**Kick-off: four-rotor crop-spraying drone frame**

Builders who assemble spraying drones for farm contractors want a bare frame with a 20 litre spray tank that lifts out. They fit their own drive units, battery, pump and flight controller. We plan 1,000 a year.

**It must carry**
- 20 kg of liquid, at a take-off mass of about 50 kg.
- Four drive units, each clamped on the last 80 mm of a 40 mm round tube, with the rotor axis within 40 mm of the tip. Propellers are 915 mm across. Peak thrust is 275 N each. Leave at least 180 mm between neighbouring propeller discs.
- A 53.2 V battery, 88 × 239 mm in plan. It gives 110 A in hover and 460 A for 10 s, shared equally by the drives.
- A flight controller (12 V, 1 A; M3 holes on a 30.5 or 45 mm square) and a pump (3 A, up to 1 kg) under the tank.

**In the field**
- One person readies it for flight and packs it again without tools. Packed, with the tank in and no drives fitted, it fits within 950 × 850 × 750 mm.
- One gloved hand lifts the full tank out. It can't go back the wrong way round, and it doesn't spill when the 12 mm hose is pulled off.
- It stands full on a 15° slope, with at least 80 mm of ground clearance.
- A hard landing should damage the landing gear before the body.
- Spray chemicals, hosing down, dust and sun are daily conditions. The electronics stay dry.
- Rotor vibration must not loosen anything that holds a drive.

**Mass:** frame and empty tank, 11 kg at most.

**Our shop:** we mould plastics and machine metal. We can't lay up composites, and assembly is by hand.

# The design

## What the loads ask

- **Arms.** Neighbouring rotor axes must be 915 + 180 = 1,095 mm apart, so each sits at least 774 mm from the centre. I put the tube tips at 840 mm. With an axis 40 mm inboard, the discs are 800 × √2 − 915 = 216 mm apart.
- **Packing.** The open frame is 1,216 mm across, so the arms must fold.
- **Tank.** Full, it weighs about 215 N.
- **Current.** Each arm takes 115 A for 10 s.

## Choosing the layout

| Choice | Taken | Rejected, and why |
|---|---|---|
| Body | Hollow ring of two moulded shells | Flat plates with clamped tubes: the sides are open to spray, so the board needs its own box. One-piece composite: we can't lay it up |
| Fold | Level, round the body | Down: 458 mm from pin to tip, with the arm only 420 mm above ground. Up: 420 + 458 = 878 mm, over the 750 mm limit |
| Arm lock | Threaded collar drawing two end faces together | Fork with a side latch: the thrust moment falls on a 17 mm tongue, 120 N m / 0.011 m = 11 kN at its edges |
| Tank | Dropped through the ring, head resting on the deck | Slung under the belly: it must be let down and drawn out between the skids, so one hand can't lift it out |

From the nose back come the electronics, tank and battery. The battery opening is 136 × 266 mm. The builder adds guides, for which four M3 inserts wait.

## An arm joint that opens by hand

Taking the thrust at the tip, the joint's faces see 275 N × 0.435 m = 120 N m.

The arm swings 130° about an upright 6 mm shoulder screw. All four fold clockwise, so one set of pieces serves every corner. A Tr 52 × 3 collar pulls the outer half against the inner one and centres it on a 30° cone. The faces pivot on their rim, and the far half of the thread pulls about 40 mm away: 120 / 0.040 = 3.0 kN. Spread over half of three turns, less the tongue's slot, that is just under 10 MPa on the flanks. The fork only stops twist.

The thread's lead angle is about 1.1°, so it locks itself at rest. An O-ring squeezed by 20% drags on the collar against creep. But keeping the faces shut takes at least 120 / 0.024 = 5 kN of preload, some 55 N m at a friction of 0.15: far more than a hand gives. Thrust can part them and vibration loosen the collar, so before release it needs a catch worked by hand. The model has none yet. Unscrewed, the collar travels 14 mm and stops against the clamp band, so it can't be lost.

Along the load path:

- **Arm tube**, carbon, 40 × 37 mm: 275 × 357 / 1,683 mm³ = 58 MPa where it leaves its socket. Its pin hole can triple that; the maker must give the tube's strength.
- **Stub tube**, aluminium, 40 × 36 mm: 275 × 531 / 2,161 mm³ = 68 MPa at the outermost body rib, and 3 × 62 = 186 MPa at its pin hole, under the 240 MPa yield.
- **Glue between stub tube and inner half**, 40 mm deep: 140 N m / (π × 20² × 40 mm³) = 2.8 MPa. Toughened epoxy has 10 MPa at 80 °C. The two clamp screws close the seat only at its mouth, so the glue carries the moment.

The arm tube is clamped and pinned, not glued, so it can be changed.

## The ring body

Each stub tube lies 96 mm deep in a cradle of eight ribs in each shell. The 140 N m at the stub's mouth becomes a couple of about 140 / 0.071 = 2.0 kN on the ribs. Four screws stand round each tube, and an aluminium ferrule hoops the two shells where the arm prises them apart.

The shells have 3.5 mm walls and 1.5° of draft. They meet in a bonded 4 mm lap with 26 M4 screws. Both fill from the same place, so that they shrink alike, and the screw holes are 5.5 mm to take up the rest.

## Tank: one hand, one way round

The tank has about 3 mm of room in its opening. One corner of the tank has a 70 mm radius and the others 32 mm, and the opening matches, so it goes in one way only. The handle arches over a flat roof, with 40 to 50 mm clear over the middle for a gloved hand. The filler leans 30° to the side, and its neck carries one end of the handle.

At the bottom, a bought push-fit elbow shuts itself when the hose is pulled. It sends the hose out level to the right, with 98 mm under the hose. A straight adaptor would end 100 mm above ground, and a 12 mm hose can't turn aside in the 20 mm that this leaves. A welded lug takes the pump's bracket.

## Legs that give first

Each skid is one 20 × 2 mm aluminium tube, bent in one plane with one 70 mm radius. The ground tubes are 620 mm apart. With the centre of mass taken as high as the deck (450 mm), the frame tips sideways at atan(310 / 450) = 35° and forwards at about 30°. I estimate that the tube first yields after a drop of about 50 mm. A skid comes off with eight screws.

## 460 A under the cover

Two 25 mm² leads run along one rail to copper bars on the board. At 460 A they carry 18 A/mm² and warm by about 17 K in 10 s, with no heat lost. The arm leads' 5.3 mm² cores warm by about 24 K. The bought battery connector is rated 500 A for 10 s and the arm plugs 140 A.

No fuse lies in the drives' supply, where it would stop a rotor in the air. The pump outlet has its own, of 5 A for the pump's 3 A. Beside it on the board, a converter gives the controller 12 V at up to 1.25 A; it takes up to 75 V, and the full pack has 60.9 V. Each arm lead passes through the joint's 26 mm bore, and is wound three times inside the arm tube for 70 mm of slack.

## Pieces and how they are made

| Pieces | Material | Process, and what it asks |
|---|---|---|
| Two shells | PA6-GF30 | Injection moulded; even walls, draft |
| Stub tubes, ferrules | 6061-T6 | Sawn, anodised for the glue |
| Hinge halves, collars, leg sockets | 6061-T6 | Turned, milled, anodised |
| Clamp bands | 6061-T6 | Own extrusion, sawn, bored, slit |
| Skids | 6061-T6 | Bent soft, aged, powder coated |
| Cover | ASA, for the sun | Injection moulded; sloping faces |
| Tank | HDPE | Rotomoulded; parts in the handle's plane |
| Neck ring, cap, pump lug | HDPE | Injection moulded; threads turned |
| Strainer | PP | Injection moulded |
| Outlet boss; antenna bases and caps | HDPE; PA6 | Turned |
| Bus bars | Copper | Sawn, drilled, tinned |
| Power board | FR4 | Etched, soldered, coated |
| Connector plate; avionics plate | 5052-H32; phenolic laminate | Laser cut |
| Gaskets | Foam | Die cut |

Carbon tubes, connectors, screws, inserts, grommets, rubber sleeves, vent valve, hose elbow, converter and pump fuse are bought.

## Building and servicing it

1. Bond the stub tubes into the lower shell, fit the board, and lay all six leads in the open rails.
2. Fit out the upper shell, then bond and screw it on.
3. Through the hatch, screw on the battery lugs and the avionics plate.
4. Bond on the inner hinge halves, then hang the arms.
5. Add the skids, gasket and cover.
6. Finish and leak-test the tank, then lower it in.

The controller stays within reach under four cover screws, and the battery lugs under the avionics plate, which has four more. An inner hinge half comes off only with heat, so an arm lead is changed by drawing it through its bung.

## Against the brief

| Target | Verdict |
|---|---|
| 20 litres, 20 kg | To be tested; about 22.8 litres to the brim by estimate |
| 275 N an arm | Stub tube, collar thread and sleeve glue hold one peak by the sums above; the arm tube's pin hole and fatigue are to be worked out; the hinge halves and the moulded cradle are to be tested |
| Disc gap 180 mm | Met: 216 mm |
| Drives on the last 80 mm of a 40 mm tube | Met: nothing is fitted there outside the tube |
| Battery 88 × 239 mm | Met: 24 and 13.5 mm of room a side for its guides, 6 mm at its corners |
| Controller and pump | Both hole squares, the pump's lug and both supplies on the board are there; the supplies are to be tested |
| Packed 950 × 850 × 750 mm | Met: 836 × 752 × 675 mm |
| No tools in the field | Not shown: all works by hand, but the collars lack their catch |
| Tank lifted by one gloved hand, one way round | One way round: met. The lift and the handle's strength at 215 N: to be tested |
| No spill at the hose | To be tested |
| 15° slope | Met: about 30° at the worst |
| Ground clearance 80 mm | Met with the hose on: the elbow reaches 42 mm below the tank's floor, so 135 − 42 = 93 mm stay under it, and the hose leaves level at 104 − 6 = 98 mm; a pump may hang 135 − 80 = 55 mm below the floor: builders must say if theirs fits |
| Landing gear fails first | To be tested |
| 110 A in hover, 460 A for 10 s | Met by ratings: connector 200 and 500 A, arm plugs 70 and 140 A for 28 and 115 A; the board's heating is to be tested |
| Dry electronics, chemicals, dust, sun | To be tested; shells and tank need UV-stable grades, not yet chosen |
| Vibration | Open: to be tested once the collars have their catch |
| 11 kg | To be weighed: first estimate 8.7 kg, but the pieces add up to about 9.3 kg without leads |

Holding the tank in flight is missed. Only its weight holds the tank down, so a sharp push-over in flight could lift it out, and a full tank could come down on someone. Before release it needs a latch that opens to one gloved hand. Two things have to be worked out: the pull on the latch in the sharpest push-over, and where it takes hold, as the deck has only 192 − 187 = 5 mm of flat beside the tank's middle. The model doesn't have this latch.

Also open:

- Only a wave washer's friction holds a folded arm, so folded arms must be strapped for carrying; the strap has still to be added.
- A landing that is merely careless can bend a skid: ask the builders if a 50 mm drop is enough, or thicken the tube.

design.py (build123d, millimetres) builds the pieces and their assembly, and ends with product, the parts list, where each made piece names the folder of its shop programs. Its other words: bodies: what moves as one, the first standing still; joins: how the copies of a body hold; joints: a tree, each at 0 in the pose drawn; after: joints that move first; holds_by: the pair that keeps a setting, or hand, or load; lifts_off: kept on by its weight, or free to be pulled out; loose: taken away before the rest moves; stops: copies that meet at the end of a range; cables: drawn only; order: each copy with the way it comes from, and how far; show: about six seconds of the product at work; comes_out: pulls right out; carries: the load of its use; yearly: how many are made in a year; spec: the ratings, loads, sizes and flows of such a product; tools: tool points with their payload. Part 1 of 3:

FILE: design.py
"""Four-arm spraying drone frame with its 20 litre drop-in tank. The nose points to +x."""
import functools
import math

from build123d import *


UP = (Align.CENTER, Align.CENTER, Align.MIN)
DOWN = (Align.CENTER, Align.CENTER, Align.MAX)

# ---- Layout
ARM_Z = 420  # the arms' axes, and the body's parting, above the ground
ARM_ANGLES = (45, 135, 225, 315)
TIP = 840  # centre to tube tip
JOINT = 405  # centre to the end faces of the folding joint
STUB_END, STUB_D = 332, 47

HALF_DEPTH = 30
DECK = ARM_Z + HALF_DEPTH
WALL = 3.5
DRAFT = 1.5
SHUT_OFF = 4  # the lean at which the halves of a mould meet
# The outline, from a centre line to a stub's root: x, y, heading, width of the rolled edge, its fullness (0.7 is an ellipse)
FLANK = [(0, 218, 0, 26, 0.8), (172, 234, 7, 27, 0.8)]
NOSE = [(306, 0, 90, 11, 2.0), (306, 104, 90, 11, 2.0), (293, 143, 139, 10, 2.0), (252, 180, 137, 12, 1.6)]
TAIL = [(305, 0, 90, 13, 1.8), (303, 80, 93, 13, 1.8), (283, 153, 124, 14, 1.6), (254, 182, 137, 14, 1.4)]
STUB_ROLL = 21.5
BATTERY_X, BATTERY_OPENING = -177, (136, 266, 48)  # length, width, corner radius
TANK_X, TANK_OPENING = 11, (182, 298, 35, 73)  # 3 mm of room round the tank; the far front corner is rounder, and keys it
OPENING_EDGE = 4
OPENING_COVE = 2  # inside, where the openings' walls meet deck and belly
LAP, LAP_LIP, LAP_GAP, LAP_LEAN = 4, 1.5, 0.3, 0.45  # the lower shell's tongue is bonded behind the upper's lip, all round and round both openings
LAP_END = 32  # it stops so far beside each arm's axis
HATCH_X, HATCH = 214, (118, 170, 16)  # under the cover
GROMMETS = [(x, s * 164) for x in (-218, TANK_X - 98, TANK_X + 98) for s in (1, -1)]
DECK_GROMMET, GROMMET_SKIN = (20, 1.5, 15, 25, 2), 0.8  # hole, panel, bore, diameter and thickness of the flanges
GUIDE_HOLES = [(x, s * 66) for x in (-258, -96) for s in (1, -1)]  # M3, for the builder's battery guides
SADDLES, WIDE_SADDLES = (238, 246, 254, 264, 277), (287, 299, 309)  # ribs that carry a stub tube: between two webs, and across the stub's root
SADDLE_RIB, SADDLE_WEB, SADDLE_WIDTH, SADDLE_SEAT = 2.1, 21, 84, 40.4  # thickness, side of the webs, width of the wide ones, bore with its glue line
STUB_LAND = 318  # the stub is solid round its tube from here on
STUB_PEG = (6, 17.5, SADDLES[2])  # a peg in the lower shell clocks the tube: diameter, level of its tip, place
STUB_SCREW_SIDE, STUB_SCREWS = 29, ((SADDLES[0], 1), (SADDLES[2], -1), (WIDE_SADDLES[0], 1), (WIDE_SADDLES[0], -1))  # 1 is toward the flank
FERRULE, FERRULE_PLAY = (STUB_D, 44, 9), 0.2  # it hoops the two shells where the arm prises them apart: diameter, bore, length
RAIL_SCREWS = [(x, s * y) for x, y in ((-279, 72), (-118, 194), (0, 188), (118, 194), (284, 72)) for s in (1, -1)]
ROOT_SCREWS = [(a, r, side * (-1) ** k) for k, a in enumerate(ARM_ANGLES) for r, side in STUB_SCREWS]
SHELL_SCREWS = RAIL_SCREWS + [tuple(Vector(r, side * STUB_SCREW_SIDE).rotate(Axis.Z, a))[:2] for a, r, side in ROOT_SCREWS]
SCREW_HOLE, SCREW_FLOOR, SCREW_WELL, WASHER_M4 = 5.5, 3, 10.5, (9, 4.3, 0.8)  # the shell screws float, as the two shells shrink unlike
DRAINS, DRAIN_D = [(x, s * y) for x, y in ((-279, 30), (0, 170), (140, 35), (289, 35)) for s in (1, -1)], 4  # in the belly at tail, flanks and both ends of the board's bay
INSERT_M3, INSERT_M4 = (4, 6), (5, 8)  # hole, length
FLOOR_RIBS, FLOOR_RIB = (-70, 0, 70), (140, 2.2, 6)  # under the board: length, thickness, height
GATE_X, GATE_D = HATCH_X - HATCH[0] / 2 - 6, 4.8  # both shells fill from here; the upper's stump is under the cover

# ---- Arms and folding joints; x runs out along the arm from the joint's faces, and the arm folds toward -y
TUBE_D, TUBE_BORE = 40, 37
TUBE_SEAT, ARM_SEAT = 40.2, 40.1  # for 40 mm drawn aluminium tube with its glue line, and for ground carbon tube
STUB_TUBE_FROM, STUB_TUBE_BORE = 236, 36
JOINT_BORE = 26
SLEEVE_D, SLEEVE_X = 46, STUB_END - JOINT
INNER_SEAT_X, OUTER_SEAT_X = -33, 4  # where the tubes bottom
PIN_X, PIN_SIDE = -23, 27
PIN_HOLE = 6.05  # reamed for a shoulder screw 6 x 30, ISO 7379
FOLD = 130
FORK_X, FORK_HALF, FORK_SIDE = (-34, -15), 15.5, 34
TONGUE, TONGUE_BACK, KNUCKLE_R, SLOT_BACK = 17, 18, 6.3, 6.5
WASHER_M6, WAVE_WASHER, WAVE_GAP, WASHER_M5 = (12, 6.4, 1.6), (12, 6.4, 0.5), 0.7, (10, 5.3, 1)
SLOT_Z = (-TONGUE / 2 - WASHER_M6[2], TONGUE / 2 + WASHER_M6[2] + WAVE_GAP)
TONGUE_D, TONGUE_STEP = 48.4, -12.5  # the tongue passes under the collar from here on
LOCK_THREAD, LOCK_PITCH, LOCK_RELIEF = 52, 3, (48.2, 4.5)  # Tr 52 x 3 to ISO 2904
LOCK_ROOTS, LOCK_FLAT, THREAD_FLANK = (48.5, 52.5), 1.05, 15  # roots of the outer and the inner thread, their width
LOCK_START, LOCK_TAKE_UP = -13.5, 0.085  # the tight collar bears on the inner flanks
EAR_HALF, EAR_SIDE, EAR_SEAT, SLIT = 8, 32, 4.5, 1.5
CLAMP_SIDE, CLAMP_PITCH, CLAMP_SPOTFACE = 27, 11, 8
INNER_CLAMP_X, SLIT_SAW, SLIT_SAW_SIDE = -55, 40, 38
MILL_R = 6.5  # inside corners of the milled sleeve
FLANGE_D, FLANGE_X, SEAT_ANGLE = 47.7, 29, 30  # the collar seats on a cone, which centres the arm and leaves it no play to work the thread loose
ORING, ORING_X, ORING_GROOVE = (44, 2), 25, (44.6, 2.7)  # the collar's thread passes clear over the ring
BARREL_D, TAIL_D = 45, 43
BAND_X, BAND_LENGTH, BAND_D = 50, 28, 47
BAND_BORE, BAND_STOCK = TAIL_D + 0.04, 0.5  # bored H8, so that the band grips before its ears meet; stock a side in the extrusion
BAND_MID = BAND_X + BAND_LENGTH / 2
COLLAR_D, COLLAR_X, COLLAR_BORE, COLLAR_LIP = 58, (-12, 36), 49, 45.3
COLLAR_RELIEF = (52.8, 1, 5.5)  # the thread runs out into it at 45 degrees
COLLAR_LAND, COLLAR_LEAD_IN = 47.8, 15  # the bore that squeezes the O-ring by 20%, and the angle that leads the greased ring into it
COLLAR_TRAVEL = BAND_X - COLLAR_X[1]
FLUTES, FLUTE_D, FLUTE_DEPTH, FLUTE_LENGTH = 16, 8, 1.2, 39
CLOCK_PIN = (3, 5)  # spring pin, flush outside and in, so that a punch drives it through: diameter, length
LEAD_D, MAIN_LEAD_D, LEAD_BEND = 11, 10, 3  # the leads to the arms and from the pack; their bending radius in diameters
BUNG = (37, 30)  # a slit bung grips the arm's lead, and shuts the stub tube's end and the spring pin's bore: diameter, length
LEAD_COIL = (72, 12, 100, 3)  # 70 mm of slack for the fold, wound in the arm tube: start, radius, pitch, turns

# ---- Landing gear; the skid's own y runs up its leaning plane from the ground tube
SKID_D, SKID_WALL, SKID_R = 20, 2, 70
SKID_Y, SKID_LEAN = 310, 18
FOOT_D, FOOT_BORE = 28, 18  # foam hose, stretched over the tube
SKID_Z = FOOT_D / 2
LEG_X, LEG_TOP = 174, 398
SKID_CORNERS = [(-LEG_X, LEG_TOP), (-LEG_X, 325), (-566, 0), (304, 0), (401, 138), (LEG_X, 300), (LEG_X, LEG_TOP)]
REAR_FOOT, FRONT_FOOT = (58, 39), (44, 51)  # straight length, degrees round the bend
SOCKET_Z = 378  # where the leg crosses the socket's axis
SOCKET_Y = SKID_Y - (SOCKET_Z - SKID_Z) * math.tan(math.radians(SKID_LEAN))
SOCKET_FLANGE = (62, 5)  # diameter, height
SOCKET_BOSS, SOCKET_CHAMFER = (36, 7, 20), 2.5  # diameter; a pilot in a blind pocket under the stub tube, and a hub below the belly
SOCKET_BORE, SOCKET_SQUARE = 20.1, 34  # for 20 mm tube
SOCKET_HOLES = [(sx * SOCKET_SQUARE / 2, sy * SOCKET_SQUARE / 2) for sx in (1, -1) for sy in (1, -1)]
LEG_POCKET = (SOCKET_BOSS[0] + 0.5, SOCKET_BOSS[1] + 0.3)
LEG_PAD_D, LEG_SINK, FLANGE_SINK = 64, 10.2, 9.2
LEG_BOLT = (SOCKET_Z - SKID_Z) / math.cos(math.radians(SKID_LEAN))  # up the skid's plane
LEGS = [(sx * LEG_X, sy * SOCKET_Y) for sy in (-1, 1) for sx in (-1, 1)]

# ---- Cover; z = 0 is its rim
COVER_WALL, COVER_HEIGHT, COVER_CORNER = 2.5, 112, 22
COVER_COVE = COVER_WALL / 2  # in its inside corners
GASKET_T, GASKET_SQUEEZED, GASKET_WIDTH = 2, 1.4, 7
COVER_Z, COVER_SEAT_D = DECK + GASKET_SQUEEZED, 8.6  # the cover is screwed down on four seats
# Facets on the +y side: a point, the bearing of the outward normal, and its rise above the level
COVER_FRONT = ((292, 0, 0), 0, 22)
COVER_CHEEK = ((291, 127, 0), 55.5, 20)
COVER_FLANK = ((114, 134, 0), 143, 16)
COVER_BACK = ((114, 0, 0), 180, 9)
COVER_BROW = ((192, 0, COVER_HEIGHT), 0, 55.5)
COVER_BEAK = ((222, 0, COVER_HEIGHT), 22, 33)
COVER_SCOOP = [((137, 0, 0), 180, 3), ((137, 45, 0), 195, 5)]
COVER_SCREWS = [(x, s * y) for x, y in ((124, 128), (282, 120)) for s in (1, -1)]
COVER_SCREW_HOLE = 5  # the screws float, as cover and shell shrink unlike
COVER_GATE, GATE_NOTCH, GATE_LAND = (1.5, 10), (2.5, 14), (5, 24)  # under the front rim the gasket is notched round the gate, and seals on a land behind it: depth from the front, width
COVER_POCKET, COVER_EAR, COVER_POCKET_BEARINGS = 15, 3, (165, -165, 28, -28)
COVER_PADS, COVER_PAD = [(173, s * 118) for s in (1, -1)], (26, 4)
COVER_PLUGS, PLUG_HOLE = [(204, 13), (213, 0), (204, -13)], 6
COVER_GROMMET_X, COVER_GROMMET = 165, (30, 2, 24, 37, 2.2)  # hole, panel, bore, diameter and thickness of the flanges

# ---- Tank; its own origin lies on the deck, in the plane of its handle
TANK_WALL = 3
TANK_BELLY, TANK_DROP, TANK_TAPER = (176, 296, 32, 70), 315, 2  # length, width, corner radius
TANK_EDGE, HEAD_CORNER, HEAD_SHOULDER, HEAD_RIDGE, HEAD_FOOT = 14, 45, 22, 120, 8
HEAD_FACETS = [((0, 187, 0), 90, 1), ((-101, 0, 0), 180, 3), ((114, 0, 0), 0, 3), ((-101, 118, 0), 157, 3), ((114, 76, 0), 18, 3), ((0, 0, 166), 90, 70)]
HEAD_TOP = 135  # the roof is flat under the handle
HANDLE, HANDLE_R = (29, 25, 8), 28  # width, depth, corner radius
HANDLE_PATH = [(80, 154), (5, 199), (-134, 181), (-171, 80)]  # 40 to 50 mm clear for a gloved hand over the middle of the tank
NECK_AT, NECK_LEAN = (114, 153), 30  # y and z of the neck ring's lower edge
NECK_D, NECK_HEIGHT, NECK_MOUTH = 117, 19, 98
NOTCH = ((-71, -30, 106), 40)  # floor's inner edge, width
FOOT_STEP = (50, -156, 6)  # the foot is raised at the near front corner: from x, from y, height
KEEL = (52, 13, 70)  # notch at each end of the floor: width, height, run
WAIST = (6, -75, -205, 20)  # recess toward the battery: depth, top, bottom, ramp
BEADS, BEAD = (-90, -165, -240), (6, 20, 850)  # they keep the front wall from bulging: levels; depth, radius across and along
NECK_BLEND, HANDLE_BLEND, LEDGE_BLEND, SMALL_EDGE = 9, 3, 2, 4.5
OUTLET_AT, LUG_AT = (62, -108), (-57, -108)
RING_D, RING_HEIGHT = 124, 34
RING_SHELF, RING_MOUTH, RING_BORE, RING_PLAY = 3, 100, 125.5, 0.8
RING_WINDOW, RING_EYE, RING_WEB = (28, 5.5, 8), (68, 11, 6, 3), 3  # width, height, level; radius out, diameter, level, hole
CAP_THREAD, CAP_MINOR, CAP_PITCH = 135, 131.4, 6  # trapezoidal
CAP_ROOTS, CAP_FLAT, CAP_START, CAP_TAKE_UP = (130.6, 135.6), 2.6, 16.5, 0.12
RING_RELIEF, RING_CHAMFER, RING_STOCK = (130, 13.5), 2.3, 0.4  # diameter, level
CAP_D, CAP_HEIGHT, CAP_TOP, CAP_Z = 140, 25, 2.8, 14
CAP_BORE, CAP_THREAD_Z = 135.8, (5.5, 16)
CAP_FINS, CAP_FIN = 4, (23, 4.4, 7, 6)  # length, thickness, height, radius of the ends
CAP_SEAT = (119, 22)  # a raised land, which squeezes the gasket to 2: inner diameter, level
CAP_GASKET = (134.5, 120, 3)  # closed-cell sponge, wider than the thread, behind which it is caught
VENT_HOLE, VENT_PCD, VENT_D = 4, 11, 2
STRAINER_FLANGE, STRAINER_D, STRAINER_DEPTH, STRAINER_WALL = (123, 2), 94, 52, 1.6
STRAINER_SLOT = (1.5, 4)
OUTLET_BOSS, OUTLET_HOLE, OUTLET_BORE = (25, 13), 18, 12.3  # diameter and length
OUTLET_THREAD, OUTLET_PITCH, OUTLET_MINOR = 16.66, 1.337, 14.95  # G3/8
OUTLET_SHOULDER, OUTLET_RELIEF, OUTLET_GLAND = -1.5, (17, 2.5), (21.8, 1.6)  # the gland takes an O-ring 17 x 2
FITTING, FITTING_FLATS, FITTING_COLLET = (25, 20), (22, 1, 6), (20, 2)  # diameter of the seat, length of the hose's port; across flats, from, to
FITTING_ELBOW, FITTING_PORT = (9, 18), (22, 18, 11)  # from the seat's middle to where the hose bottoms: out, down; diameters of the port, its neck and the bore that feeds it
FITTING_STUD, FITTING_BORES, HOSE_D = 9, (12.5, 8.5), 12  # valve chamber and throat; for 12 mm hose
VALVE_SEAT, VALVE_HEAD, VALVE_LIFT = -2, (9.7, 1.5), 3  # the hose lifts the poppet, and it shuts as the hose is pulled
FILTER, FILTER_WINDOWS = (12, 10, 40), (4, 5.5)
FILTER_FLANGE = (14.5, 3)  # a rubber washer, which the fitting squeezes to 2.5, so that the fitting seats on its shoulder alone
LUG = (24, 30, 29, 3)  # length, width, drop, wall

# ---- Deck fittings
ANTENNAS = [(-173, s * 173) for s in (1, -1)]
ANTENNA_BASE, ANTENNA_CAP, ANTENNA_CAP_EDGE = (50, 37, 11), (26, 11), 1.2
ANTENNA_STUD, ANTENNA_PLUG, ANTENNA_BORE, ANTENNA_PITCH = (16, 9), (10, 19), 8.5, 1.5
ANTENNA_NUT = (22, 5)  # across flats, height
PLATE_X, PLATE_WIDTH, PLATE_T = (-308, -251), 88, 2
PLATE_SCREWS = [(-285, 0), (-259, 33), (-259, -33)]
CONNECTOR_X, CONNECTOR_NOSE = -266, (18, 38, 9)
CONNECTOR_FLANGE, CONNECTOR_TAIL, CONNECTOR_PITCH, CONNECTOR_PIN = (24, 46, 2), (14, 32, 8), 16, 10
CONNECTOR_WELL, CONNECTOR_LEDGE = CONNECTOR_FLANGE[2] + GASKET_SQUEEZED, 2.6  # the plate draws the flange down on a gasket

# ---- Electrics under the cover
BOARD_X, BOARD, BOARD_CORNER, BOARD_Z = 214, (104, 124, 2), 4, 403
BOARD_HOLES = [(sx * 46, sy * 42) for sx in (1, -1) for sy in (1, -1)]
ARM_SOCKETS = [(sx * 20, sy * 54) for sx, sy in ((1, 1), (-1, 1), (-1, -1), (1, -1))]
JACK, JACK_NOSE, PLUG_LENGTH = (24, 14, 12), (21, 10, 9.4), 24  # the arm connectors: width, depth, height
CONTACT_D, CONTACT_PITCH = 6, 11
JACK_HOLES = [(-CONTACT_PITCH / 2, -3.5, 4.2), (CONTACT_PITCH / 2, -3.5, 4.2), (0, 4, 1.2), (-10, 4, 1.8), (10, 4, 1.8)]  # plus, minus, signal and two anchors: x, y, diameter
BUS_BAR, BUS_BARS = (60, 16, 8), [(-20, 14), (-20, -14)]  # copper, soldered down the middle of the board: plus, minus
LUG_X, LUG_M = -16, 8  # from the bar's middle; the thread for the lead's lug
BAR_PINS, BAR_PIN = (-25, 25), (3, 10)  # two spring pins locate a bar on its land, and take the lug's torque: places; diameter, length
AVIONICS, CONTROLLER_SQUARES = (106, 98, 2), (30.5, 45)
MOTOR_PLUG_X = 405
HEADER_X, HEADER_HEIGHT, SIGNAL_PLUG, SIGNAL_PLUG_X = 45, 7, (8, 22, 6), 30
CONVERTER, PUMP_FUSE, PUMP_HEADER = (25.4, 25.4, 10.2), (10, 5, 4), (8, 8, 9)  # the controller's 12 V, and the pump's fused outlet
CONVERTER_AT, PUMP_FUSE_AT, PUMP_HEADER_AT = (26, 18), (26, -12), (26, -24)  # from the board's middle

# ---- Catalogue parts
STANDOFF_M = 3  # both threads, major diameter
STANDOFF_PITCH = 0.5  # thread pitch
STANDOFF_L = 40  # length of the hexagon, the height that it gives
STANDOFF_STUD = 6  # stud length
STANDOFF_AF = 5.5  # width across flats
STANDOFF_DEPTH = 6  # female thread depth
PIN_D, PIN_L, PIN_RELIEF = 6, 30, 2  # shoulder screw
PIN_M, PIN_PITCH, PIN_B, PIN_NECK, PIN_NECKW = 5, 0.8, 9.5, 3.86, 2.4
PIN_HEAD, PIN_K, PIN_HEX, PIN_SOCKET = 10, 4.5, 3, 2.4
RING_LUG_HOLE, RING_LUG_B, RING_LUG_T, RING_LUG_REACH = 8.4, 14, 2, 27  # ring terminal: hole, palm, and from the hole to the end
RING_LUG_TUBE, RING_LUG_INNER, RING_LUG_BARREL = 9, 7, 13
SUNK_HEAD = 8.96
WASHER_M8, SPRING_WASHER = (RING_LUG_B, 8.2, 1), (12.7, 8.1, 2)


def lean(degrees):
    return math.tan(math.radians(degrees))


def post(d, height, draft=0.5):
    """A round feature standing on z = 0 (hanging, if height is negative) that widens away from there."""
    plane = Plane.XY if height > 0 else Plane.XY.reverse()
    return Solid.make_cone(d / 2, d / 2 + abs(height) * lean(draft), abs(height), plane)


def oblong(length, width, radius, key=None, side=1):
    """A rounded oblong; a key is the radius of its corner toward +x on that side."""
    with BuildSketch() as outline:
        Rectangle(length, width)
        if key:
            fillet(outline.vertices().sort_by(lambda v: v.X + side * v.Y)[-1], key)
        fillet(outline.vertices().group_by(lambda v: round(abs(v.X) + abs(v.Y), 3))[-1], radius)
    return outline.sketch


def grown(size, by):
    return size[0] + 2 * by, size[1] + 2 * by, *(radius + by for radius in size[2:])


def pad(size, z, height, draft, side=1):
    """A rounded oblong standing on z that widens upward."""
    with BuildPart() as block:
        for level, grow in ((z, 0), (z + height, height * lean(draft))):
            with BuildSketch(Plane.XY.offset(level)):
                add(oblong(*grown(size, grow), side=side))
        loft()
    return block.part


def turned(profile, axis=Axis.Z):
    """A solid of revolution from (radius, place along the axis) corners."""
    with BuildPart() as blank:
        with BuildSketch(Plane.XZ):
            Polygon(*(profile if axis == Axis.Z else [(s, r) for r, s in profile]), align=None)
        revolve(axis=axis)
    return blank.part


def thread_groove(crest, root, pitch, flat, start, turns):
    """Turns of a right-hand trapezoidal groove about z; its middle passes +x at the level start."""
    mouth = crest / 2 + math.copysign(0.3, crest - root)
    half = flat / 2 + abs(mouth - root / 2) * lean(THREAD_FLANK)
    with BuildPart() as turn:
        with BuildLine():
            Helix(pitch, pitch, root / 2)
        with BuildSketch(Plane.XZ):
            Polygon((root / 2, -flat / 2), (mouth, -half), (mouth, half), (root / 2, flat / 2), align=None)
        sweep(is_frenet=True)
    return [Pos(0, 0, start + k * pitch) * turn.part for k in range(turns)]


def facet(point, bearing, rise, side=1, inset=0):
    b, r = math.radians(bearing), math.radians(rise)
    normal = (math.cos(r) * math.cos(b), side * math.cos(r) * math.sin(b), math.sin(r))
    return Plane((point[0], side * point[1], point[2]), z_dir=normal).offset(-inset)


def both_sides(facets, inset=0):
    return [facet(*f, side, inset) for f in facets for side in ((1,) if f[1] % 180 == 0 else (1, -1))]


def faceted(planes, z0, z1, keep=Keep.BOTTOM):
    """What is left of a slab from z0 to z1 when it is cut by the planes."""
    with BuildPart() as slab:
        with Locations((0, 0, z0)):
            Box(900, 900, z1 - z0, align=UP)
        for plane in planes:
            split(bisect_by=plane, keep=keep)
    return slab.part


# ================================================================ Body

def rolled_edge(rows, inward, inset):
    """Control nets of the body's rolled edge, from a centre line out to the end of the stub at 45 degrees."""
    tip = Vector(STUB_END, -inward * (STUB_D / 2 + inset / 3)).rotate(Axis.Z, 45)
    stations = []
    for x, y, heading, roll, full in [*rows, (tip.X, tip.Y, 45, STUB_ROLL, 0.7)]:
        way, normal = (Vector(1, 0).rotate(Axis.Z, heading + a) for a in (0, 90 * inward))
        stations.append((Vector(x, y) + normal * inset, Vector(x, y) + normal * roll, way, full))
    nets = []
    for a, b in zip(stations, stations[1:]):
        reach = 1 / (3 * math.cos(math.radians(a[2].get_angle(b[2])) / 4) ** 2)
        outer, inner = ([p, p + a[2] * reach * (q - p).length, q - b[2] * reach * (q - p).length, q] for p, q in zip(a[:2], b[:2]))
        end = STUB_D / 2 + inset / 3 if b is stations[-1] else HALF_DEPTH
        heights = [h - inset for h in (HALF_DEPTH, HALF_DEPTH, end + (HALF_DEPTH - end) / 3, end)]
        points = [[o, o + (i - o).normalized() * h * lean(DRAFT) + (0, 0, h), i + (0, 0, h)] for o, i, h in zip(outer, inner, heights)]
        nets.append((points, [[1, w, 1] for w in (a[3], a[3], b[3], b[3])]))
    return nets


@functools.cache
def half_skin(inset=0):
    """Half of the ring with its four stubs, solid, standing on the parting plane."""
    faces, deck, rim = [], [], []
    for sx, end in ((1, NOSE), (-1, TAIL)):
        for sy in (1, -1):
            tips = []
            for rows, inward in ((FLANK, -1), (end, 1)):
                for points, weights in rolled_edge(rows, inward, inset):
                    net = [[Vector(sx * p.X, sy * p.Y, p.Z) for p in row] for row in points]
                    faces.append(Face.make_bezier_surface(net, weights))
                    rim.append(Edge.make_bezier(*(row[0] for row in net)))
                    deck.append(Edge.make_bezier(*(row[2] for row in net)))
                deck.pop()
                tips.append((net, weights[-1]))
            (left, weights), (right, _) = tips
            faces.append(Face.make_bezier_surface([[a[2], b[2]] for a, b in zip(left, right)]))  # the stub's back
            deck.append(Edge.make_line(left[0][2], right[0][2]))
            rim.append(Edge.make_line(left[-1][0], right[-1][0]))
            arches = [Edge.make_bezier(*net[-1], weights=weights) for net in (left, right)]
            faces.append(Face(Wire([rim[-1], *arches, Edge.make_line(left[-1][2], right[-1][2])])))
    return Solid(Shell([*faces, Face(Wire(deck)), Face(Wire(rim))])).fix()


OPENINGS = ((BATTERY_X, BATTERY_OPENING), (TANK_X, TANK_OPENING))
UPPER, LOWER = 1, -1  # the lower shell is drawn belly up, so its far side is toward -y


def openings(inset, side):
    return [Pos(x, 0) * pad(grown(size, inset), -1, HALF_DEPTH + 2, DRAFT, side) for x, size in OPENINGS]


def ring_slab(low, high, height, side):
    """The ring's plan from the parting up to a height, set in from all its walls by low at the one and high at the other."""
    with BuildPart() as slab:
        loft([Pos(0, 0, z) * half_skin(inset).faces().sort_by(Axis.Z)[0] for z, inset in ((0, low), (height, high))], ruled=True)
        for x, size in OPENINGS:
            add(Pos(x, 0) * pad(grown(size, low), 0, height, math.degrees(math.atan((high - low) / height)), side), mode=Mode.SUBTRACT)
    return slab.part


def lap(outer, inner, height, end, side):
    with BuildPart() as band:
        add(ring_slab(outer, outer + LAP_LEAN, height, side))
        add(ring_slab(inner, inner - 0.1, height, side), mode=Mode.SUBTRACT)
        with PolarLocations(STUB_END, 4, ARM_ANGLES[0]):
            add(pad((100, 2 * end, 1), 0, height, 3), mode=Mode.SUBTRACT)
    return band.part


@functools.cache
def shell_tongue():
    return mirror(lap(LAP_LIP + LAP_GAP, WALL, LAP, LAP_END, LOWER), Plane.XY)


def on_face(places):
    """Places on a shell's flat face."""
    return [(x, y, HALF_DEPTH) for x, y in places]


def insert_hole(insert):
    return Solid.make_cylinder(insert[0] / 2, insert[1] + 1.5, Plane.XY.reverse())


def insert_boss(insert):
    height = insert[1] + 4
    return Pos(0, 0, -height) * post(insert[0] + 4.6, height, 1)


@functools.cache
def plain_outside(side):
    with BuildPart() as half:
        add(half_skin())
        add(openings(0, side), mode=Mode.SUBTRACT)
        flat = half.faces().filter_by(Plane.XY).sort_by(Axis.Z)[-1]
        fillet([e for wire in flat.inner_wires() for e in wire.edges()], OPENING_EDGE)
        r, start = (FERRULE[1] - FERRULE_PLAY) / 2, STUB_END - FERRULE[2]
        with Locations(*[Rot(0, 0, angle) for angle in ARM_ANGLES]):
            add(turned([(r, start), (STUB_D, start), (STUB_D, STUB_END + 1), (r, STUB_END + 1)], Axis.X), mode=Mode.SUBTRACT)
    return half.part


def rib(length, width):
    return pad((length, width, 0.7), 0, HALF_DEPTH, 0.5)


@functools.cache
def cradle():
    """The ribs round one stub tube, which runs along x."""
    first, last = SADDLES[0], WIDE_SADDLES[0]
    with BuildPart() as ribs:
        with Locations(*[((first + last) / 2 - 1, s * SADDLE_WEB) for s in (1, -1)]):
            add(rib(last - first + 2, SADDLE_RIB))
        for places, width in ((SADDLES, 2 * SADDLE_WEB + 1), (WIDE_SADDLES, SADDLE_WIDTH)):
            with Locations(*[(x, 0) for x in places]):
                add(rib(SADDLE_RIB, width))
    return ribs.part


def plain_room(skin, side):
    """The hollow of a shell, with the cradles of the stub tubes."""
    corner = STUB_LAND / math.cos(math.radians(45))
    with BuildPart() as room:
        add(skin)
        add(openings(WALL, side), mode=Mode.SUBTRACT)
        flat = room.faces().filter_by(Plane.XY).sort_by(Axis.Z)[-1]
        fillet([e for wire in flat.inner_wires() for e in wire.edges()], OPENING_COVE)
        with BuildSketch():
            RegularPolygon(corner, 4)
        extrude(amount=HALF_DEPTH, taper=1, mode=Mode.INTERSECT)
        with Locations(*[Rot(0, 0, angle) for angle in ARM_ANGLES]):
            add(cradle(), mode=Mode.SUBTRACT)
    return room.part


def stub_seats():
    start = STUB_TUBE_FROM - 2
    return [Rot(0, 0, angle) * Solid.make_cylinder(SADDLE_SEAT / 2, STUB_END + 2 - start, Plane.YZ.offset(start)) for angle in ARM_ANGLES]


COVER_SEATS = [(x, y, HALF_DEPTH + GASKET_SQUEEZED) for x, y in COVER_SCREWS]
DECK_HOLES = ((COVER_SEATS + on_face(PLATE_SCREWS), INSERT_M4), (on_face(GUIDE_HOLES), INSERT_M3))


@functools.cache
def upper_outside():
    with BuildPart() as shell:
        add(plain_outside(UPPER))
        for places, d in ((COVER_SCREWS, COVER_SEAT_D), ([(GATE_X, 0)], GATE_D)):
            with Locations(*on_face(places)):
                Cylinder(d / 2, GASKET_SQUEEZED, align=UP)
        for places, insert in DECK_HOLES:
            with Locations(*places):
                add(insert_hole(insert), mode=Mode.SUBTRACT)
        for places, d in ((GROMMETS, DECK_GROMMET[0]), (ANTENNAS, ANTENNA_STUD[0] + 0.4)):
            with Locations(*on_face(places)), Locations((0, 0, -WALL)):
                add(post(d, WALL), mode=Mode.SUBTRACT)
        with Locations(*on_face(GROMMETS)):
            Cylinder(DECK_GROMMET[3] / 2 + 1, WALL - DECK_GROMMET[1], align=DOWN, mode=Mode.SUBTRACT)
        with Locations((HATCH_X, 0)):
            add(pad(HATCH, HALF_DEPTH - WALL, WALL, 3), mode=Mode.SUBTRACT)
        with Locations((CONNECTOR_X, 0)):  # a well for the connector's flange, and a window for its tail
            sunk = HALF_DEPTH - CONNECTOR_WELL
            add(pad(grown((*CONNECTOR_FLANGE[:2], 3), 0.2), sunk, CONNECTOR_WELL, 3), mode=Mode.SUBTRACT)
            add(pad(grown((*CONNECTOR_TAIL[:2], 2), 0.3), sunk - CONNECTOR_LEDGE, CONNECTOR_LEDGE, 3), mode=Mode.SUBTRACT)
    return shell.part


@functools.cache
def upper_room():
    with BuildPart() as cores:
        with Locations(*SHELL_SCREWS):
            Cylinder(INSERT_M4[0] / 2, INSERT_M4[1] + 1, align=UP)
            Cone(2.45, 2, HALF_DEPTH, align=UP)  # cored on, for an even wall
        add(half_skin(WALL), mode=Mode.INTERSECT)
    with BuildPart() as room:
        add(plain_room(half_skin(WALL), UPPER))
        with Locations(*[Location((x, y, 0), math.degrees(math.atan2(y, x))) for x, y in ANTENNAS]):  # the ribs make way for the nut
            add(pad((ANTENNA_NUT[0] + 5, ANTENNA_NUT[0] + 5, 1), 0, HALF_DEPTH - WALL, -0.5))
        for places, insert in DECK_HOLES:
            with Locations(*places):
                add(insert_boss(insert), mode=Mode.SUBTRACT)
        with Locations((CONNECTOR_X, 0)):
            add(pad(grown((*CONNECTOR_FLANGE[:2], 3), 3), HALF_DEPTH - CONNECTOR_WELL - CONNECTOR_LEDGE, CONNECTOR_WELL, 10), mode=Mode.SUBTRACT)
        with Locations(*SHELL_SCREWS):
            add(post(INSERT_M4[0] + 4.6, HALF_DEPTH), mode=Mode.SUBTRACT)
        with Locations(*[Rot(0, 0, a) * Pos(r, side * (SADDLE_WEB + STUB_SCREW_SIDE) / 2) for a, r, side in ROOT_SCREWS if r in SADDLES]):  # ties from the webs to their bosses
            add(rib(SADDLE_RIB - 0.2, STUB_SCREW_SIDE - SADDLE_WEB), mode=Mode.SUBTRACT)
        add(cores.part)
        add(stub_seats())
        add(lap(LAP_LIP, WALL + 1, LAP + LAP_GAP, LAP_END - 1.5, UPPER))
    return room.part


def leg_screws():
    return [(x + dx, y + dy) for x, y in LEGS for dx, dy in SOCKET_HOLES]


@functools.cache
def lower_outside():
    with BuildPart() as shell:
        add(plain_outside(LOWER))
        with Locations(*on_face(LEGS)):
            add(post(LEG_PAD_D, -20, 3))
            with Locations((0, 0, -LEG_POCKET[1])):
                add(post(*LEG_POCKET), mode=Mode.SUBTRACT)
        with Locations(*on_face(leg_screws())):
            add(insert_hole(INSERT_M4), mode=Mode.SUBTRACT)
        with Locations(*SHELL_SCREWS):
            Cylinder(SCREW_HOLE / 2, SCREW_FLOOR, align=UP, mode=Mode.SUBTRACT)
            with Locations((0, 0, SCREW_FLOOR)):
                add(post(SCREW_WELL, HALF_DEPTH, 1), mode=Mode.SUBTRACT)
        with Locations(*on_face(DRAINS)), Locations((0, 0, -WALL)):
            add(post(DRAIN_D, WALL), mode=Mode.SUBTRACT)
    return shell.part


@functools.cache
def lower_room():
    floor, board, (length, thick, high), (peg, level, place) = HALF_DEPTH - WALL, ARM_Z - BOARD_Z, FLOOR_RIB, STUB_PEG
    with BuildPart() as hollow:
        add(half_skin(WALL))
        with Locations(*[(x, y, floor) for x, y in LEGS]):
            add(post(LEG_PAD_D - 2 * WALL, -14, 3))
    with BuildPart() as room:
        add(plain_room(hollow.part, LOWER))
        with Locations(*on_face(LEGS)), Locations((0, 0, -LEG_POCKET[1] - WALL)):
            add(post(LEG_POCKET[0] + 6, LEG_POCKET[1] + WALL, 1), mode=Mode.SUBTRACT)
        with Locations(*on_face(leg_screws())):
            add(insert_boss(INSERT_M4), mode=Mode.SUBTRACT)
        with Locations(*SHELL_SCREWS):
            add(post(SCREW_WELL + 5, HALF_DEPTH, 1), mode=Mode.SUBTRACT)
        with Locations(*[(BOARD_X, y) for y in FLOOR_RIBS]):
            add(pad((length, thick, 1), floor - high, high + 1, 1), mode=Mode.SUBTRACT)
        with Locations(*[(BOARD_X + x, y, board) for x, y in BOARD_HOLES]):
            add(post(INSERT_M3[0] + 4.6, HALF_DEPTH - board, 1), mode=Mode.SUBTRACT)
            Cylinder(INSERT_M3[0] / 2, floor - board, align=UP)
        add(stub_seats())
        with PolarLocations(place, 4, ARM_ANGLES[0]), Locations((0, 0, level)):
            add(post(peg, HALF_DEPTH - level), mode=Mode.SUBTRACT)
    return room.part


def shell_of(outside, room):
    with BuildPart() as shell:
        add(outside)
        add(room, mode=Mode.SUBTRACT)
    return shell.part


def make_upper_shell():
    return shell_of(upper_outside(), upper_room())


def make_lower_shell():
    with BuildPart() as shell:
        add(shell_of(lower_outside(), lower_room()))
        add(shell_tongue())
    return shell.part


# ================================================================ Cover

@functools.cache
def cover_form(inset=0, cove=0):
    """The faceted hood, solid; with an inset, the room under it, whose corners a cove rounds."""
    top, back = COVER_HEIGHT - inset, [] if cove else [COVER_BACK]  # inside, the cove takes the place of the narrow back facet
    with BuildPart() as hood:
        add(faceted(both_sides([COVER_FRONT, COVER_CHEEK, COVER_FLANK, *back], inset), 0, top))
        fillet([e for e in hood.edges() if abs(e.center().Y) > 165 and 1 < e.center().Z < top - 1], COVER_CORNER - inset)
        for side in (1, -1):  # the brow slopes away on both sides of the beak
            add(faceted([facet(*COVER_BROW, side, inset), facet(*COVER_BEAK, side, inset)], 0, top + 1, Keep.TOP), mode=Mode.SUBTRACT)
        add(faceted(both_sides(COVER_SCOOP, inset), 0, top + 1, Keep.TOP), mode=Mode.SUBTRACT)
        for (x, y), bearing in zip(COVER_SCREWS, COVER_POCKET_BEARINGS):
            with Locations(Location((x, y, 0), bearing) * Pos(20, 0)):
                add(pad(grown((40 + COVER_POCKET, COVER_POCKET, COVER_POCKET / 2 - 0.5), inset), COVER_EAR - inset - bool(inset), COVER_HEIGHT, 1), mode=Mode.SUBTRACT)
        if cove:
            fillet([e for e in hood.edges() if e.center().Z > 0.1], cove)
        with Locations(*[(x, y, top + COVER_PAD[1]) for x, y in COVER_PADS]):
            add(post(COVER_PAD[0] - 4 - 2 * inset, -COVER_PAD[1], 25))
        if cove:
            fillet(hood.edges().group_by(Axis.Z)[-1], cove)
    return hood.part


@functools.cache
def cover_room():
    depth, width = GATE_LAND
    with BuildPart() as room:
        add(cover_form(COVER_WALL, COVER_COVE))
        with Locations(COVER_FRONT[0]):
            add(pad((2 * depth, width, 2), 0, 2 * depth, 1), mode=Mode.SUBTRACT)
    return room.part


@functools.cache
def cover_outside():
    with BuildPart() as hood:
        add(cover_form())
        with Locations(*COVER_SCREWS):
            Cylinder(COVER_SCREW_HOLE / 2, COVER_EAR, align=UP, mode=Mode.SUBTRACT)
        with Locations(*[(x, y, COVER_HEIGHT) for x, y in COVER_PLUGS], *[(x, y, COVER_HEIGHT + COVER_PAD[1]) for x, y in COVER_PADS]):
            Cylinder(PLUG_HOLE / 2, COVER_WALL, align=DOWN, mode=Mode.SUBTRACT)
        with Locations((COVER_GROMMET_X, 0, COVER_HEIGHT)):
            Cylinder(COVER_GROMMET[0] / 2, COVER_WALL, align=DOWN, mode=Mode.SUBTRACT)
            Cylinder(COVER_GROMMET[3] / 2 + 0.5, COVER_WALL - COVER_GROMMET[1], align=DOWN, mode=Mode.SUBTRACT)
    return hood.part


def make_cover():
    return shell_of(cover_outside(), cover_room())


# ================================================================ Tank

NECK = Location((0, *NECK_AT), (-NECK_LEAN, 0, 0))


@functools.cache
def tank_form(inset=0):
    """The closed tank, solid; with an inset, the room inside."""
    length, width, *corners = grown(TANK_BELLY, -inset)
    floor, narrow = inset - TANK_DROP, width / 2 - TANK_DROP * lean(TANK_TAPER)
    with BuildPart() as belly:
        for z, w in ((floor, 2 * narrow), (30, width)):
            with BuildSketch(Plane.XY.offset(z)):
                add(oblong(length, w, *corners))
        loft()
        fillet(belly.edges().group_by(Axis.Z)[0], TANK_EDGE - inset)
        for side in (1, -1):
            ramp = Location((0, side * (narrow + inset - KEEL[2]), -TANK_DROP), (side * math.degrees(math.atan(KEEL[1] / KEEL[2])), 0, 0))
            with BuildSketch(Plane(ramp * Plane.XZ.location)):
                with Locations((0, inset - 20)):
                    RectangleRounded(KEEL[0] + 2 * inset, 40, 6 + inset)
            extrude(amount=KEEL[2] + 30, both=True, mode=Mode.SUBTRACT)
            fillet(belly.edges(Select.NEW), SMALL_EDGE - inset)
        deep, top, bottom, run = WAIST
        back, shift = -TANK_BELLY[0] / 2 + inset, inset * lean(math.degrees(math.atan(deep / run)) / 2)
        with BuildSketch(Plane.XZ):
            Polygon((back - deep, top + 2 * run + shift), (back - deep, bottom - 2 * run - shift), (back + deep, bottom - shift), (back + deep, top + shift), align=None)
        extrude(amount=width, both=True, mode=Mode.SUBTRACT)
        deep, across, along = BEAD
        with Locations(*[(TANK_BELLY[0] / 2 - deep + across + along, 0, z) for z in BEADS]):
            Torus(along, across + inset, mode=Mode.SUBTRACT)
    with BuildPart() as head:
        add(faceted(both_sides(HEAD_FACETS, inset), inset, HEAD_TOP - inset))
        fillet([e for e in head.edges() if abs((e % 0.5).Z) > 0.9], HEAD_CORNER - inset)
        fillet(head.edges().filter_by(Axis.X).group_by(Axis.Z)[-1], HEAD_RIDGE - inset)
        fillet([e for e in head.edges() if e.bounding_box().min.Z > 60 and abs(e.center().X) + abs(e.center().Y) > 90], HEAD_SHOULDER - inset)
        fillet(head.edges().group_by(Axis.Z)[0], HEAD_FOOT - inset)
        with Locations(NECK * Pos(0, 0, NECK_HEIGHT - inset)):
            Cylinder(NECK_D / 2 - inset, 80, align=DOWN)
        fillet(head.edges(Select.LAST).filter_by(GeomType.CIRCLE).sort_by(Axis.Z)[-1], SMALL_EDGE - inset)
        neck = [e for f in head.faces().filter_by(GeomType.CYLINDER) if abs(f.radius - (NECK_D / 2 - inset)) < 0.01 for e in f.edges()]
        fillet([e for e in neck if e.geom_type not in (GeomType.CIRCLE, GeomType.LINE)], NECK_BLEND + inset)
        (x, y, z), wide = NOTCH
        with BuildPart(mode=Mode.SUBTRACT) as notch:
            with Locations((x - 30, y, z + 50)):
                Box(60 + 2 * inset, wide + 2 * inset, 100 + 2 * inset)
            fillet(notch.edges(), 6 + inset)
        fillet(head.edges(Select.NEW), SMALL_EDGE - inset)
        x, y, z = FOOT_STEP
        with BuildPart(mode=Mode.SUBTRACT) as step:
            with Locations((x + 50, y - 50, z - 30)):
                Box(100 + 2 * inset, 100 + 2 * inset, 60 + 2 * inset)
            fillet(step.edges(), 14 + inset)
        fillet(head.edges(Select.NEW), SMALL_EDGE - inset)
    with BuildPart() as handle:
        with BuildLine(Plane.YZ) as path:
            FilletPolyline(*HANDLE_PATH, radius=HANDLE_R)
        with BuildSketch(Plane(path.line @ 0, x_dir=(1, 0, 0), z_dir=path.line % 0)):
            RectangleRounded(*grown(HANDLE, -inset))
        sweep(path=path.line)
    with BuildPart() as tank:
        add(head.part)
        for limb, blend in ((belly, LEDGE_BLEND), (handle, HANDLE_BLEND)):
            add(limb.part)
            fillet(tank.edges(Select.NEW), blend + inset)
    return tank.part


def make_tank():
    with BuildPart() as tank:
        add(tank_form())
        add(tank_form(TANK_WALL), mode=Mode.SUBTRACT)
        with Locations(NECK * Pos(0, 0, NECK_HEIGHT)):
            Cylinder(NECK_MOUTH / 2, TANK_WALL + 1, align=DOWN, mode=Mode.SUBTRACT)
        with Locations((*OUTLET_AT, -TANK_DROP)):
            Cylinder(OUTLET_HOLE / 2, TANK_WALL + 1, align=UP, mode=Mode.SUBTRACT)
    return tank.part


# ================================================================ Landing gear

def tube_along(path, d, bore):
    with BuildPart() as tube:
        with BuildSketch(Plane(path @ 0, z_dir=path % 0)):
            Circle(d / 2)
            Circle(bore / 2, mode=Mode.SUBTRACT)
        sweep(path=path)
    return tube.part


def make_skid():
    with BuildLine() as path:
        FilletPolyline(*SKID_CORNERS, radius=SKID_R)
    with BuildPart() as skid:
        add(tube_along(path.wire(), SKID_D, SKID_D - 2 * SKID_WALL))
        with Locations((-LEG_X, LEG_BOLT), (LEG_X, LEG_BOLT)):
            Cylinder(2.1, SKID_D + 2, rotation=(0, 90, 0), mode=Mode.SUBTRACT)
    return skid.part


def skid_bend(corner):
    """Centre of the bend at one of the ground tube's two corners."""
    before, at, after = (Vector(*p) for p in SKID_CORNERS[corner - 1:corner + 2])
    turn = (at - before).get_angle(after - at)
    return at.X - math.copysign(SKID_R * lean(turn / 2), at.X)


def foot(straight, degrees):
    """A length of hose as it lies on the skid; the bend starts at the origin and rises toward +x."""
    with BuildLine() as path:
        Line((-straight, 0), (0, 0))
        JernArc((0, 0), (1, 0), SKID_R, degrees)
    return tube_along(path.wire(), FOOT_D, FOOT_BORE)


def make_rear_foot():
    return foot(*REAR_FOOT)


def make_front_foot():
    return foot(*FRONT_FOOT)


LEG_IN_SOCKET = Location((0, 0, SOCKET_Z - (ARM_Z - HALF_DEPTH)), (-SKID_LEAN, 0, 0))


def countersunk(sink, depth):
    """A clearance hole for an M4 screw to ISO 10642, down from z = 0."""
    return turned([(0, 0), (0, -depth), (2.25, -depth), (2.25, 2.25 - sink / 2), (sink / 2, 0)])


def make_leg_socket():
    """z = 0 is the face that lies on the belly; the leg leans toward +y as it rises."""
    (flange, thick), (boss, high, low), mouth = SOCKET_FLANGE, SOCKET_BOSS, SOCKET_CHAMFER
    with BuildPart() as socket:
        add(turned([(0, -low), (boss / 2 - mouth, -low), (boss / 2, mouth - low), (boss / 2, -thick), (flange / 2 - 1.5, -thick), (flange / 2, 1.5 - thick), (flange / 2, 0),
                    (boss / 2, 0), (boss / 2, high - 1), (boss / 2 - 1, high), (0, high)]))
        with Locations(LEG_IN_SOCKET):
            with Locations((0, 0, LEG_TOP - LEG_BOLT)):
                Cylinder(SOCKET_BORE / 2, 60, align=DOWN, mode=Mode.SUBTRACT)
            Cylinder(2, boss, rotation=(0, 90, 0), mode=Mode.SUBTRACT)  # M4 in the far wall
        with Locations(Plane.YZ.offset(boss / 2)), Locations((0, LEG_IN_SOCKET.position.Z)):
            add(countersunk(LEG_SINK, boss / 2), mode=Mode.SUBTRACT)
        with Locations(*[Location((x, y, -thick), (180, 0, 0)) for x, y in SOCKET_HOLES]):
            add(countersunk(FLANGE_SINK, thick), mode=Mode.SUBTRACT)
    return socket.part


# ================================================================ Arms and folding joints

def pinned_tube(length, bore, pin_at):
    with BuildPart() as tube:
        with BuildSketch(Plane.YZ):
            Circle(TUBE_D / 2)
            Circle(bore / 2, mode=Mode.SUBTRACT)
        extrude(amount=length)
        with Locations((pin_at, 0, 0)):
            Cylinder(CLOCK_PIN[0] / 2 + 0.05, TUBE_D, align=UP, mode=Mode.SUBTRACT)
    return tube.part


STUB_TUBE = (JOINT + INNER_SEAT_X - STUB_TUBE_FROM, STUB_TUBE_BORE, JOINT + INNER_CLAMP_X - STUB_TUBE_FROM)
ARM_TUBE = (TIP - JOINT - OUTER_SEAT_X, TUBE_BORE, BAND_MID - OUTER_SEAT_X)


PEG_HOLE = (STUB_PEG[0] + 0.3, STUB_PEG[2] - STUB_TUBE_FROM)  # diameter, place


def make_stub_tube():
    with BuildPart() as tube:
        add(pinned_tube(*STUB_TUBE))
        with Locations((PEG_HOLE[1], 0, 0)):
            Cylinder(PEG_HOLE[0] / 2, TUBE_D, align=DOWN, mode=Mode.SUBTRACT)
    return tube.part


def make_ferrule():
    return flat_ring(*FERRULE)


def make_arm_tube():
    """Stock carbon tube, drilled through the band's hole when it is fitted. The last 80 mm take a clamp-on drive unit for 40 mm tube."""
    return pinned_tube(*ARM_TUBE)


def eared(d, low, high, root, side=EAR_SIDE):
    """A circle with an ear toward the side of the fold."""
    with BuildSketch() as section:
        Circle(d / 2)
        with Locations((-side / 2, (low + high) / 2)):
            Rectangle(side, high - low)
        corners = section.vertices().filter_by(lambda v: v.X < -1 and min(abs(v.Y - low), abs(v.Y - high)) < 0.01).group_by(Axis.X)
        fillet(corners[0], 1.5)
        fillet(section.vertices().filter_by(lambda v: v.X < -1 and abs(v.Y) > 1 and abs(math.hypot(v.X, v.Y) - d / 2) < 0.01), root)
    return section.sketch


def saw_slit(x0, x1, side):
    """What the slitting saw takes out between two places of its centre."""
    with BuildPart() as slit:
        with BuildSketch(), Locations(((x0 + x1) / 2, side * SLIT_SAW_SIDE)):
            SlotCenterToCenter(x1 - x0, SLIT_SAW)
        extrude(amount=SLIT / 2, both=True)
    return slit.part


def clamp_screws(mid):
    return [(mid + s * CLAMP_PITCH / 2, -CLAMP_SIDE) for s in (-1, 1)]


INNER_SLIT_X, TAIL_SLIT_X = INNER_CLAMP_X + 3, BAND_X + 13

def make_inner_half():
    relief, relief_width = LOCK_RELIEF
    with BuildPart() as half:
        extrude(Plane.YZ.offset(SLEEVE_X) * eared(SLEEVE_D, -EAR_HALF, EAR_HALF, MILL_R), amount=FORK_X[0] - SLEEVE_X)
        extrude(Plane.YZ.offset(FORK_X[0]) * eared(SLEEVE_D, -FORK_HALF, FORK_HALF, MILL_R, FORK_SIDE), amount=FORK_X[1] - FORK_X[0])
        start = FORK_X[1] + relief_width
        add(turned([(0, FORK_X[1]), (relief / 2, FORK_X[1]), (relief / 2, start), (LOCK_THREAD / 2, start), (LOCK_THREAD / 2, -1.3), (LOCK_THREAD / 2 - 1.3, 0), (0, 0)], Axis.X))
        for turn in thread_groove(LOCK_THREAD, LOCK_ROOTS[0], LOCK_PITCH, LOCK_FLAT, LOCK_START, 5):
            add(Plane.YZ * turn, mode=Mode.SUBTRACT)
        add(turned([(0, SLEEVE_X), (TUBE_SEAT / 2 + 0.7, SLEEVE_X), (TUBE_SEAT / 2, SLEEVE_X + 0.7), (TUBE_SEAT / 2, INNER_SEAT_X), (JOINT_BORE / 2, INNER_SEAT_X), (JOINT_BORE / 2, -1), (JOINT_BORE / 2 + 1, 0), (0, 0)], Axis.X), mode=Mode.SUBTRACT)
        with Locations((PIN_X - SLOT_BACK, 0, SLOT_Z[0])):
            Box(40, FORK_SIDE + 1, SLOT_Z[1] - SLOT_Z[0], align=(Align.MIN, Align.MAX, Align.MIN), mode=Mode.SUBTRACT)
        with Locations((PIN_X, -PIN_SIDE)):
            Cylinder(PIN_HOLE / 2, 2 * FORK_HALF + 2, mode=Mode.SUBTRACT)
        add(saw_slit(SLEEVE_X - 20, INNER_SLIT_X, -1), mode=Mode.SUBTRACT)
        with Locations(*clamp_screws(INNER_CLAMP_X)):
            Cylinder(2, 15, align=DOWN, mode=Mode.SUBTRACT)  # M4
            Cylinder(2.25, 15, align=UP, mode=Mode.SUBTRACT)
            with Locations((0, 0, EAR_SEAT)):
                Cylinder(CLAMP_SPOTFACE / 2, 15, align=UP, mode=Mode.SUBTRACT)
        with Locations((INNER_CLAMP_X, 0)):
            Cylinder(CLOCK_PIN[0] / 2, SLEEVE_D, align=UP, mode=Mode.SUBTRACT)
    return half.part


def knuckle():
    """The tongue's outline from above: the end of the stop flat, both ends of the knuckle's arc, the root of its back."""
    pin, edge = Vector(PIN_X, -PIN_SIDE), Vector(-SLOT_BACK, FORK_SIDE - PIN_SIDE)
    facing = math.atan2(edge.Y, edge.X) + math.acos(KNUCKLE_R / edge.length) - math.radians(FOLD)  # folded, the flat meets the edge of the slot's floor
    flat, back = Vector(math.cos(facing), -math.sin(facing)), Vector(-1, 0).rotate(Axis.Z, -30)
    a, b = pin + flat * KNUCKLE_R, pin + back * KNUCKLE_R
    return a + flat.rotate(Axis.Z, 90) * (TONGUE_STEP - a.X) / math.sin(facing), a, b, b + back.rotate(Axis.Z, -90) * TONGUE_BACK


def seat_at(d):
    """Where the cone between collar and outer half has a diameter."""
    return FLANGE_X + (FLANGE_D - d) / 2 / lean(SEAT_ANGLE)


def make_outer_half():
    groove, width = ORING_GROOVE
    end = BAND_X + BAND_LENGTH
    with BuildPart() as half:
        stop, a, b, root = knuckle()
        with BuildSketch():
            with BuildLine():
                Polyline(b, root, (0, root.Y), (0, stop.Y), stop, a)
                ThreePointArc(a, (PIN_X - KNUCKLE_R, -PIN_SIDE), b)
            make_face()
        extrude(amount=TONGUE / 2, both=True)
        add(turned([(0, -30), (35, -30), (35, TONGUE_STEP), (TONGUE_D / 2, TONGUE_STEP), (TONGUE_D / 2, 0), (0, 0)], Axis.X), mode=Mode.INTERSECT)
        add(turned([(0, 0), (TONGUE_D / 2, 0), (FLANGE_D / 2, 1), (FLANGE_D / 2, ORING_X - width / 2), (groove / 2, ORING_X - width / 2), (groove / 2, ORING_X + width / 2),
                    (FLANGE_D / 2, ORING_X + width / 2), (FLANGE_D / 2, FLANGE_X), (BARREL_D / 2, seat_at(BARREL_D)), (BARREL_D / 2, BAND_X), (TAIL_D / 2, BAND_X), (TAIL_D / 2, end - 0.4), (TAIL_D / 2 - 0.4, end), (0, end)], Axis.X))
        add(turned([(0, -30), (JOINT_BORE / 2, -30), (JOINT_BORE / 2, OUTER_SEAT_X), (ARM_SEAT / 2, OUTER_SEAT_X), (ARM_SEAT / 2, end - 0.4), (ARM_SEAT / 2 + 0.4, end), (0, end)], Axis.X), mode=Mode.SUBTRACT)
        with Locations((PIN_X, -PIN_SIDE)):
            Cylinder(PIN_HOLE / 2, TONGUE, mode=Mode.SUBTRACT)
        add([saw_slit(TAIL_SLIT_X, end + 20, side) for side in (1, -1)], mode=Mode.SUBTRACT)
        with Locations((BAND_MID, 0)):
            Cylinder(CLOCK_PIN[0] / 2, TAIL_D, align=UP, mode=Mode.SUBTRACT)
    return half.part


COLLAR_START = LOCK_START - LOCK_PITCH / 2 + LOCK_TAKE_UP
COLLAR_LAND_X = COLLAR_RELIEF[2] + (COLLAR_BORE - COLLAR_LAND) / 2 / lean(COLLAR_LEAD_IN)
FLUTE_RADIUS = COLLAR_D / 2 + FLUTE_D / 2 - FLUTE_DEPTH


def make_collar():
    (x0, x1), (relief, r0, r1), r = COLLAR_X, COLLAR_RELIEF, COLLAR_D / 2
    with BuildPart() as collar:
        add(turned([(COLLAR_BORE / 2 + 1.3, x0), (r - 1, x0), (r, x0 + 1), (r, x1 - 1.5), (r - 1.5, x1), (COLLAR_LIP / 2, x1), (COLLAR_LIP / 2, seat_at(COLLAR_LIP)), (COLLAR_LAND / 2, seat_at(COLLAR_LAND)),
                    (COLLAR_LAND / 2, COLLAR_LAND_X), (COLLAR_BORE / 2, r1), (relief / 2, r1), (relief / 2, r0), (COLLAR_BORE / 2, r0 - (relief - COLLAR_BORE) / 2), (COLLAR_BORE / 2, x0 + 1.3)], Axis.X))
        for turn in thread_groove(COLLAR_BORE, LOCK_ROOTS[1], LOCK_PITCH, LOCK_FLAT, COLLAR_START, 6):
            add(Plane.YZ * turn, mode=Mode.SUBTRACT)
        with BuildSketch(Plane.YZ.offset(x1)), PolarLocations(FLUTE_RADIUS, FLUTES):
            Circle(FLUTE_D / 2)
        extrude(amount=-FLUTE_LENGTH, mode=Mode.SUBTRACT)
    return collar.part


def band_section(stock=0):
    with BuildSketch() as section:
        add(eared(BAND_D, -EAR_HALF, EAR_SEAT, 0.5))
        Circle(BAND_BORE / 2 - stock, mode=Mode.SUBTRACT)
    return section.sketch


def make_clamp_band():
    with BuildPart() as band:
        extrude(Plane.YZ * band_section(), amount=BAND_LENGTH / 2, both=True)
        add(saw_slit(-BAND_LENGTH, BAND_LENGTH, -1), mode=Mode.SUBTRACT)
        with Locations(*clamp_screws(0)):
            Cylinder(2, 15, align=DOWN, mode=Mode.SUBTRACT)  # M4
            Cylinder(2.25, 15, align=UP, mode=Mode.SUBTRACT)
        Cylinder(CLOCK_PIN[0] / 2 + 0.05, BAND_D, align=UP, mode=Mode.SUBTRACT)
    return band.part


# ================================================================ Tank fittings

def ring_profile(stock=0):
    """The neck ring; with stock, as moulded before its thread and sealing face are turned."""
    top, shelf, r = RING_HEIGHT + stock, NECK_HEIGHT + RING_SHELF, CAP_THREAD / 2 + stock
    crest = [(r + 0.1, NECK_HEIGHT), (r - 0.1, top)] if stock else [(r, NECK_HEIGHT), (r, top - RING_CHAMFER), (r - RING_CHAMFER, top)]
    return [(NECK_D / 2 + RING_PLAY + 0.2, 0), (RING_D / 2 - 0.3, 0), (RING_D / 2, NECK_HEIGHT), *crest, (RING_BORE / 2 + 0.2, top), (RING_BORE / 2, shelf),
            (RING_MOUTH / 2 + 0.1, shelf), (RING_MOUTH / 2, NECK_HEIGHT), (NECK_D / 2 + RING_PLAY, NECK_HEIGHT)]


def ring_window(reach=9):
    width, height, level = RING_WINDOW
    return Location((0, 6 - RING_D / 2, level), (90, 0, 0)) * pad((width, height, 2), 0, reach, 2)


def ring_parting(stock):
    """The cone on which the mould parts, from the middle of the eye to the underside of the thread."""
    r = CAP_THREAD / 2 + stock + 0.1
    return [(r + (NECK_HEIGHT - RING_EYE[2]) * lean(SHUT_OFF), RING_EYE[2]), (r, NECK_HEIGHT)]
